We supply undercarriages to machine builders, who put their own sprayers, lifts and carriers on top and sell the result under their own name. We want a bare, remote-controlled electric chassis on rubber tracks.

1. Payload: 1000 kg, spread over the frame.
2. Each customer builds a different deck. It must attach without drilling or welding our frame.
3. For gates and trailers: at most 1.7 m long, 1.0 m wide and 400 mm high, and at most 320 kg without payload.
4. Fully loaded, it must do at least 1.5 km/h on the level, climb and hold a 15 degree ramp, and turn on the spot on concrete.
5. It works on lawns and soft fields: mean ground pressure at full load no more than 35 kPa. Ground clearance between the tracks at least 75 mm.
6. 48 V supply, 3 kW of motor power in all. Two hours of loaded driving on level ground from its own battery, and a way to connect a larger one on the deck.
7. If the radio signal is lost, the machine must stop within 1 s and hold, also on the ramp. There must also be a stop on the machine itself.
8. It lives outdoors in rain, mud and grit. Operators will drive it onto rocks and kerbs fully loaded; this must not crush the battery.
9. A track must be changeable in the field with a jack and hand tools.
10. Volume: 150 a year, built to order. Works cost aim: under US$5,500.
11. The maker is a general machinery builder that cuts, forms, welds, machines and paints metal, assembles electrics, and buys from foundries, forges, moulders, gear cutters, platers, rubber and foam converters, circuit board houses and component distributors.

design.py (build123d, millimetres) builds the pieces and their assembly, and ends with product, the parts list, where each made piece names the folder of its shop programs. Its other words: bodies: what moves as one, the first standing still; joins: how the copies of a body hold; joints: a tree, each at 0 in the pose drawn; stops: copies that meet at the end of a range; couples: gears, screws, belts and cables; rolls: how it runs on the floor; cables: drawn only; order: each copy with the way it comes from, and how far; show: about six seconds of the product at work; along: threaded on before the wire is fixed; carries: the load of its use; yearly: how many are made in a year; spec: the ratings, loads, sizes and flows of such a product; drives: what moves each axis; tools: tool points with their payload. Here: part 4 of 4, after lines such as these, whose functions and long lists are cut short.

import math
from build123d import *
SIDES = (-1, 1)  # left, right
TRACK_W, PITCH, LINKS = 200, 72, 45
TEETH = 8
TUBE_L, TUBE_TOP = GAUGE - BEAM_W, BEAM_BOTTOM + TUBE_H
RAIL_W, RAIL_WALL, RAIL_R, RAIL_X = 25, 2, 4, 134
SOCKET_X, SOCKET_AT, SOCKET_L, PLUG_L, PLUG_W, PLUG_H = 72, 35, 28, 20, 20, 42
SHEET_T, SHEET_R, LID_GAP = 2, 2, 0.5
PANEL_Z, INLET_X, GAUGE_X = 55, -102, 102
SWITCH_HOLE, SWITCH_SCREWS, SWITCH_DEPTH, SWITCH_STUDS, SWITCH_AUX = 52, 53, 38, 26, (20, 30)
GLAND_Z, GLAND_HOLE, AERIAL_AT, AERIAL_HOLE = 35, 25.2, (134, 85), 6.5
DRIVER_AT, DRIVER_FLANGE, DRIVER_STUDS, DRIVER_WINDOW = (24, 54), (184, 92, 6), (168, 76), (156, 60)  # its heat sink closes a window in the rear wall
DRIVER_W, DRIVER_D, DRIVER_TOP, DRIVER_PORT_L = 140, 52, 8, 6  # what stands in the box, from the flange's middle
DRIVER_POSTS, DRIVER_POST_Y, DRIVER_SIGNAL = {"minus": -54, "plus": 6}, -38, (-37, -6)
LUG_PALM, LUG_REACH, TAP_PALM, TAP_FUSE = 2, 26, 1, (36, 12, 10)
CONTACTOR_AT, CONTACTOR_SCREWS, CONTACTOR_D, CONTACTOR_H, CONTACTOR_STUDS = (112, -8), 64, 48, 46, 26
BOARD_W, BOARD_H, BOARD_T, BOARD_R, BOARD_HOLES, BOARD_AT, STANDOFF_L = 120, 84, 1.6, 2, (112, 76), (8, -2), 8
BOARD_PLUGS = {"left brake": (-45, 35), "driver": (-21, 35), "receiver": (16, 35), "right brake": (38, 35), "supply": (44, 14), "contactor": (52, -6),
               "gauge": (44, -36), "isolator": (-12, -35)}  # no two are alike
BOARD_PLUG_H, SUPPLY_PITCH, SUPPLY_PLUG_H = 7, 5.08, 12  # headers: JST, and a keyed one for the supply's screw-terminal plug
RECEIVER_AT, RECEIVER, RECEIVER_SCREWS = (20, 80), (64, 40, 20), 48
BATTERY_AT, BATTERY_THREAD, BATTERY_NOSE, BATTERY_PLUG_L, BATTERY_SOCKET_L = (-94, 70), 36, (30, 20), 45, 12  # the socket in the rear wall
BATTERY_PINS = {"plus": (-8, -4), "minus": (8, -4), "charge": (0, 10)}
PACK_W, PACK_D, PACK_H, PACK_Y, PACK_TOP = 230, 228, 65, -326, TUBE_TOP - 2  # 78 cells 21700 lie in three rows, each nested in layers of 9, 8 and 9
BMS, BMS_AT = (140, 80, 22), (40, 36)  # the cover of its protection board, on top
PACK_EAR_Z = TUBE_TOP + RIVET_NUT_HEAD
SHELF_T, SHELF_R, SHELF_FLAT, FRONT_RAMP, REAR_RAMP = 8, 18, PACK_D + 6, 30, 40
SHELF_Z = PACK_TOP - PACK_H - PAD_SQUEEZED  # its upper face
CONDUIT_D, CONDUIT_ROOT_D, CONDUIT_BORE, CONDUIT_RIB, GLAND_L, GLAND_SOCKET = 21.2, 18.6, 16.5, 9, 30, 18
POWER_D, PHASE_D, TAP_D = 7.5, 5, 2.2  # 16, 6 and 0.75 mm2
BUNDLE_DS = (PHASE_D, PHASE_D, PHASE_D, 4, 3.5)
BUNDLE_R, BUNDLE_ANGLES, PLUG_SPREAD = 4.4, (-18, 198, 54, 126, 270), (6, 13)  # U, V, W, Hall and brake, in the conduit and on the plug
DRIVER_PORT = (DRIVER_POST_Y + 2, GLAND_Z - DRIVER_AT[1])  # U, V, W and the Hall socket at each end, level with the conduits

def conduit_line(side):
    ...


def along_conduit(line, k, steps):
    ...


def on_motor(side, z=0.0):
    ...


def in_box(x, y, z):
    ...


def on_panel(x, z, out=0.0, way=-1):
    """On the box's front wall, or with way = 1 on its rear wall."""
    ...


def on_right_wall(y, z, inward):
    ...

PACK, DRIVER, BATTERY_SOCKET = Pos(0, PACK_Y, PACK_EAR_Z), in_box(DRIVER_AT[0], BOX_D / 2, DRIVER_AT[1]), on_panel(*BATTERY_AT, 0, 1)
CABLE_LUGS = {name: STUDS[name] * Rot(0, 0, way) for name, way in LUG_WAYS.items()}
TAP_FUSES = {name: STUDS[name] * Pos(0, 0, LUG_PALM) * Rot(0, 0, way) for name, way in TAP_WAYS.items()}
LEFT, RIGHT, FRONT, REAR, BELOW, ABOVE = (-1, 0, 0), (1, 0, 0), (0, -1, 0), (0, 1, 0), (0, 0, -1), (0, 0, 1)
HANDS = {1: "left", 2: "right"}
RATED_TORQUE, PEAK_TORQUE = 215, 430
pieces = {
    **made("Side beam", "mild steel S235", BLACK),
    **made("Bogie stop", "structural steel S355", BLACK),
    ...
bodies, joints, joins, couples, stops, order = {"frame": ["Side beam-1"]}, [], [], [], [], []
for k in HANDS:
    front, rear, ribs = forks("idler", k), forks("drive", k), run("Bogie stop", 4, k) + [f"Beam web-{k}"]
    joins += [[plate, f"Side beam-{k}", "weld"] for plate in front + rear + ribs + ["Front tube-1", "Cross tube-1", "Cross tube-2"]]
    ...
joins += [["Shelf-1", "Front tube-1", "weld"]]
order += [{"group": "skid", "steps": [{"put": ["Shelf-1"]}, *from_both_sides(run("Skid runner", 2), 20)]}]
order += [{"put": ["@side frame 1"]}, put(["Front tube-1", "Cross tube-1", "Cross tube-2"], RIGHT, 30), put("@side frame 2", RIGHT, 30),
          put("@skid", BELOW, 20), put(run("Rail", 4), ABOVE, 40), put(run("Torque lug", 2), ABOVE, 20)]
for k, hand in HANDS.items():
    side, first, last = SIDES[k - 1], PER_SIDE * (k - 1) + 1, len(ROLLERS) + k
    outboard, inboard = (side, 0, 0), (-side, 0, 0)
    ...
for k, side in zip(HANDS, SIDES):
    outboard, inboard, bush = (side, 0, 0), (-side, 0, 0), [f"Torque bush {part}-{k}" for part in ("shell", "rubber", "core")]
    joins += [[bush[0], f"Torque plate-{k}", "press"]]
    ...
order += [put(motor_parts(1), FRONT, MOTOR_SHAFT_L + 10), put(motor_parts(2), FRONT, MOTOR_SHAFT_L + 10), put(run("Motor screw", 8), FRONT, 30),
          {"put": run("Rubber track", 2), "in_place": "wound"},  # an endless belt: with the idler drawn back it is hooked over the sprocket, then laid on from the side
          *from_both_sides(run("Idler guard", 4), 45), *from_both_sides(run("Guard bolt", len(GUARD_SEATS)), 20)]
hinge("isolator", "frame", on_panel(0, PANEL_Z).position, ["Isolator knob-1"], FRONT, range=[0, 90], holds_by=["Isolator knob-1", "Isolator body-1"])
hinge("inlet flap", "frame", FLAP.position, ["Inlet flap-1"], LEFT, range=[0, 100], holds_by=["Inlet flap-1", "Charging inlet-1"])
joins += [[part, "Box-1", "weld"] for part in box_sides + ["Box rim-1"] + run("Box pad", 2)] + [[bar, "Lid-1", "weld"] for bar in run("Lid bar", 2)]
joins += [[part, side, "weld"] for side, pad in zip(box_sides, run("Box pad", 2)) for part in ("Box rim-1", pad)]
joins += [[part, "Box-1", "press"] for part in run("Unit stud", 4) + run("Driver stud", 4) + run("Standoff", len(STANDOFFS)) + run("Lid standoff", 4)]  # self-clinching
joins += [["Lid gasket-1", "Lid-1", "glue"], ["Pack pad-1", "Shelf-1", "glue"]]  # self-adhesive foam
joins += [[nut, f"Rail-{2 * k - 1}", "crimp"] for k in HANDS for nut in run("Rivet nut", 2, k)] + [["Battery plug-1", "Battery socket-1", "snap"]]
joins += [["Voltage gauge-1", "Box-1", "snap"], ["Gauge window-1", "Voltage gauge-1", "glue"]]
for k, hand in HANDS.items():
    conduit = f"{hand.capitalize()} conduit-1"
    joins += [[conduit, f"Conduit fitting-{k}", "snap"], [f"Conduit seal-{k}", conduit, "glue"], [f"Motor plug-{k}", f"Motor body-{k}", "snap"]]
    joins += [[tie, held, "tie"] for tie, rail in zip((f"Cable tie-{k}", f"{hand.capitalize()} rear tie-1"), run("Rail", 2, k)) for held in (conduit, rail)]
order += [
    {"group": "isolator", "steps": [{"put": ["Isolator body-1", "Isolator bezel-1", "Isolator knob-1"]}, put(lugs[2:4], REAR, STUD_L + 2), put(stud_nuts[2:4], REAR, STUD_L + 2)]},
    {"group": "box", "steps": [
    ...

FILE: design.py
# Electrics
#   48 V traction rail (42 to 53.3 V, 75 A, 140 A at the peak): pack - plug and socket - fuse 125 A - isolator - contactor - driver, and back, in 16 mm2.
#     The pack's 1.44 kWh last over two hours loaded on the level (13 A). A whole charge spent at 75 A warms it by 30 K, and the driver's 100 W leave by
#     its outside fins. For longer work the buyer plugs a larger battery on his deck into the same socket.
#   48 V control rail (1.3 A, fused at 3 A on the board): from the contactor's input stud to the board's supply plug, which also takes the return from the
#     driver's minus post and sends the precharge current to the contactor's output stud. Each of these three leads has a 5 A fuse on its stud. Both poles float.
#   Coil rail (48 V, 1.2 A), the stop chain: control rail - the isolator's auxiliary contact - the receiver's stop relay - the board's watchdog relay. Only this
#     rail feeds the contactor's coil, both brakes, the driver's enable input and the precharge, whose diode lets nothing come back from the driver.
#   Stop: turning the isolator, the handset's stop, 0.5 s without a signal and a controller that stops pulsing each open the chain by themselves: the drives are
#     cut and the brakes close, even while the motors generate. The brakes also close when the driver's ready line falls. The controller's program, which
#     isn't part of this design, reads both speeds and all three rails: it closes the contactor on a full precharge, and stops pulsing on a welded contactor,
#     a runaway track or over 55 V.
#   5 V rail (0.15 A): the board's step-down converter feeds its controller, the radio receiver and the driver's isolated signal side.
#   Charging (53.3 V, 10 A): inlet - socket and plug - the pack's charge port, in 1.5 mm2; the port's diode keeps the inlet's pins dead. Charging to 4.1 V a cell
#     leaves 140 Wh for braking, a loaded descent of 70 m in height.
#   Each motor (37 A, 110 A at the peak): three phase leads of 6 mm2 from its half of the driver, through its conduit, to its plug.
#   Each set of Hall sensors (5 V), with the winding's thermistor: a six-core cable from the driver's Hall socket, by the same way.
#   Each brake (48 V, 0.5 A): a two-core cable from its MOSFET on the board, by the same way; it closes without current.
#   Contactor coil (48 V, 0.06 A), auxiliary contact and voltage gauge: two-core cables from the board. Driver signals: ten cores. Receiver: six; aerial: coaxial.
#   The board's own plugs and the driver's are not drawn

def cable(d, colour, *points):
    return {"d": d, "finish": f"{colour} rubber", "through": [["frame", [round(v, 2) for v in at], [round(v, 3) for v in Vector(way).normalized()]] for at, way in points]}


def laid(d, *corners):
    """The points of a cable that runs straight from corner to corner, and bends round each with a radius of over three diameters."""
    path = FilletPolyline(*corners, radius=3.1 * d, mode=Mode.PRIVATE)
    lengths = [0, *[edge.length for edge in path.order_edges()]]
    shares = [min(1, sum(lengths[:k + 1]) / path.length) for k in range(len(lengths))]
    return [(path @ share, path % share) for share in shares]


def lead(d, colour, *corners):
    return cable(d, colour, *laid(d, *corners))


def boxed(x, y, z):
    return in_box(x, y, z).position


def from_board(name, height, pin=0):
    """A plug on the control board, and the corner at height over it."""
    x, y = BOARD_AT[0] + BOARD_PLUGS[name][0] + pin * SUPPLY_PITCH, BOARD_AT[1] + BOARD_PLUGS[name][1]
    return [boxed(x, y, STANDOFF_L + BOARD_T + (SUPPLY_PLUG_H if name == "supply" else BOARD_PLUG_H)), boxed(x, y, height)]


def to_lug(name, run_in):
    """A corner so far before a lug, and the end of its barrel."""
    return [(CABLE_LUGS[name] * Pos(LUG_REACH + before, 0, POWER_D / 2 + 0.2)).position for before in (run_in, 0)]


def to_tap(name, run_in):
    return [(TAP_FUSES[name] * Pos(TAP_FUSE[0] + before, 0, TAP_FUSE[2] / 2)).position for before in (run_in, 0)]


def from_battery_pin(name, way, run_out, aside=0):
    """Where a lead leaves the plug (way 1) or the socket (way -1), and a corner so far on."""
    x, z = BATTERY_PINS[name]
    return [on_panel(BATTERY_AT[0] + x + aside, BATTERY_AT[1] + z, way * (on + (BATTERY_PLUG_L if way > 0 else BATTERY_SOCKET_L)), 1).position for on in (0, run_out)]


def to_pack(name):
    x, z = BATTERY_PINS[name]
    entry = (PACK * Pos(BMS_AT[0] - BMS[0] / 2, BMS_AT[1] - x, PACK_TOP - PACK_EAR_Z + BMS[2] / 2 + z / 2)).position
    return [Vector(BATTERY_AT[0] + x, entry.Y, entry.Z), entry]


def to_motor(side, k):
    """The k-th of the five cables of a conduit, from the inner end of its fitting to the motor's plug."""
    line, angle = conduit_line(side), math.radians(BUNDLE_ANGLES[k])
    planes = [along_conduit(line, 0, 1).offset(-GLAND_L + GLAND_SOCKET - 12)] + [along_conduit(line, n, 16) for n in range(17)]
    entry = on_motor(side, -SOCKET_AT - SOCKET_L - PLUG_L) * Pos(SOCKET_X + PLUG_SPREAD[0] * math.cos(angle), side * PLUG_SPREAD[1] * math.sin(angle))
    return [(p.from_local_coords((side * BUNDLE_R * math.cos(angle), BUNDLE_R * math.sin(angle))), p.z_dir) for p in planes] + [(entry.position, REAR)]


gauge_back, inlet_tabs, aux = GAUGE_X - 14, -24, -SHEET_T - SWITCH_DEPTH
cables = [
    *[lead(d, colour, *from_battery_pin(name, 1, 14), *to_pack(name)) for name, d, colour in (("plus", POWER_D, "red"), ("minus", POWER_D, "black"), ("charge", 6, "grey"))],
    lead(POWER_D, "red", *from_battery_pin("plus", -1, 14), *to_lug("fuse in", 14)),
    lead(POWER_D, "red", *to_lug("fuse out", 26)[::-1], *to_lug("isolator in", 20)),
    lead(POWER_D, "red", *to_lug("isolator out", 86)[::-1], to_lug("contactor in", 0)[1]),
    lead(POWER_D, "red", *to_lug("contactor out", 43)[::-1], *to_lug("driver plus", 8)),
    lead(POWER_D, "black", *from_battery_pin("minus", -1, 82), *to_lug("driver minus", 30)),
    *[lead(3, colour, *[on_panel(INLET_X + side * 7, PANEL_Z - 2, inlet_tabs - on).position for on in (0, 20)], *from_battery_pin("charge", -1, 60, side * 3)[::-1])
      for side, colour in zip(SIDES, ("red", "black"))],
    lead(TAP_D, "red", *from_board("supply", 68, -1), *to_tap("contactor in", 22)),
    lead(TAP_D, "black", *from_board("supply", 84), boxed(16, 50, 84), *to_tap("driver minus", 10)),
    lead(TAP_D, "orange", *from_board("supply", 50, 1), boxed(78, 38, 59), *to_tap("contactor out", 10)),
    lead(3.5, "grey", *from_board("contactor", 32), boxed(CONTACTOR_AT[0] - CONTACTOR_D / 2, CONTACTOR_AT[1], 32)),
    lead(3.5, "grey", *from_board("isolator", PANEL_Z + SWITCH_AUX[1]), on_panel(0, PANEL_Z + SWITCH_AUX[1], aux).position),
    lead(3, "grey", *from_board("gauge", 32), *[on_panel(gauge_back, PANEL_Z - 8, -18 - on).position for on in (14, 0)]),
    lead(5.5, "grey", *from_board("driver", DRIVER_AT[1] + DRIVER_SIGNAL[1]), (DRIVER * Pos(DRIVER_SIGNAL[0], -DRIVER_D - 2, DRIVER_SIGNAL[1])).position),
    lead(4.5, "grey", *from_board("receiver", 42), *[on_right_wall(RECEIVER_AT[0] + 24, z, SHEET_T + RECEIVER[2] / 2).position for z in (42, RECEIVER_AT[1] - RECEIVER[1] / 2)]),
    cable(1.8, "black", (on_right_wall(RECEIVER_AT[0] + RECEIVER[0] / 2, RECEIVER_AT[1], SHEET_T + RECEIVER[2] / 2).position, REAR), (on_panel(*AERIAL_AT, -10, 1).position, REAR)),
]
for side, hand in zip(SIDES, HANDS.values()):
    for k, (d, colour) in enumerate(zip(BUNDLE_DS, ("#d9b81c", "#1f8f82", "#c0281e", "black", "black"))):
        outside = to_motor(side, k)
        mouth = outside[0][0]
        if k < 4:  # from the driver's end, round one corner
            y = DRIVER.position.Y + DRIVER_PORT[0] + RAIL_X - abs(mouth.X)
            inside = [Vector(DRIVER.position.X + side * (DRIVER_W / 2 + DRIVER_PORT_L), y, mouth.Z), Vector(mouth.X, y, mouth.Z)]
        else:  # from the board, under the others
            inside = [*from_board(f"{hand} brake", 30), boxed(side * RAIL_X, 52, 18), mouth + Vector(0, -6, 0)]
        cables += [cable(d, colour, *laid(d, *inside, mouth), *outside[1:])]

product = {
    "name": "Remote-controlled rubber-tracked chassis, 1000 kg",
    "yearly": 150,
    "pieces": pieces,
    "bodies": bodies,
    "joins": joins,
    "joints": joints,
    "stops": stops,
    "couples": couples,
    "drives": [{"joint": f"{hand} track", "by": [f"Motor stator-{k}", f"Motor rotor-{k}"], "rated": RATED_TORQUE, "peak": PEAK_TORQUE, "speed": 300, "brake": True} for k, hand in HANDS.items()],
    "rolls": {"along": list(FRONT), "wheels": []},
    # The tubes are left undrilled: the buyer's deck stands on five risers, clamped by square U-bolts at both ends of the front and the middle tube, and between the motors on the rear one
    "tools": [{"on": "Cross tube-1", "at": [0, 0, TUBE_TOP], "payload_kg": 1000}],
    "carries": [{"on": ["Front tube-1", "Cross tube-1", "Cross tube-2"], "newtons": 9810}],
    "cables": cables,
    "order": order,
    "show": [{"move": {"isolator": 90}, "seconds": 0.5},
             {"move": {"left track": 720, "right track": 720, "roll": 2 * TEETH * PITCH}, "seconds": 2.4, "steady": True},
             {"move": {"left track": 1080, "right track": 360}, "seconds": 1.2, "steady": True},
             {"move": {"left track": 540, "right track": -180, "roll": TEETH * PITCH / 2}, "seconds": 1.8, "steady": True}],
    "spec": {"size": [906, 1540, 344], "grams": 289000,
             "volts": 48, "watts": 3000, "loads": [*[{"joint": f"{hand} track", "newton_metres": PEAK_TORQUE} for hand in HANDS.values()],
                                                   {"on": "Shelf-1", "newtons": 7500, "way": list(ABOVE), "at": [0, PACK_Y, SHELF_Z - SHELF_T]}]},  # loaded, it rides onto a rock
}
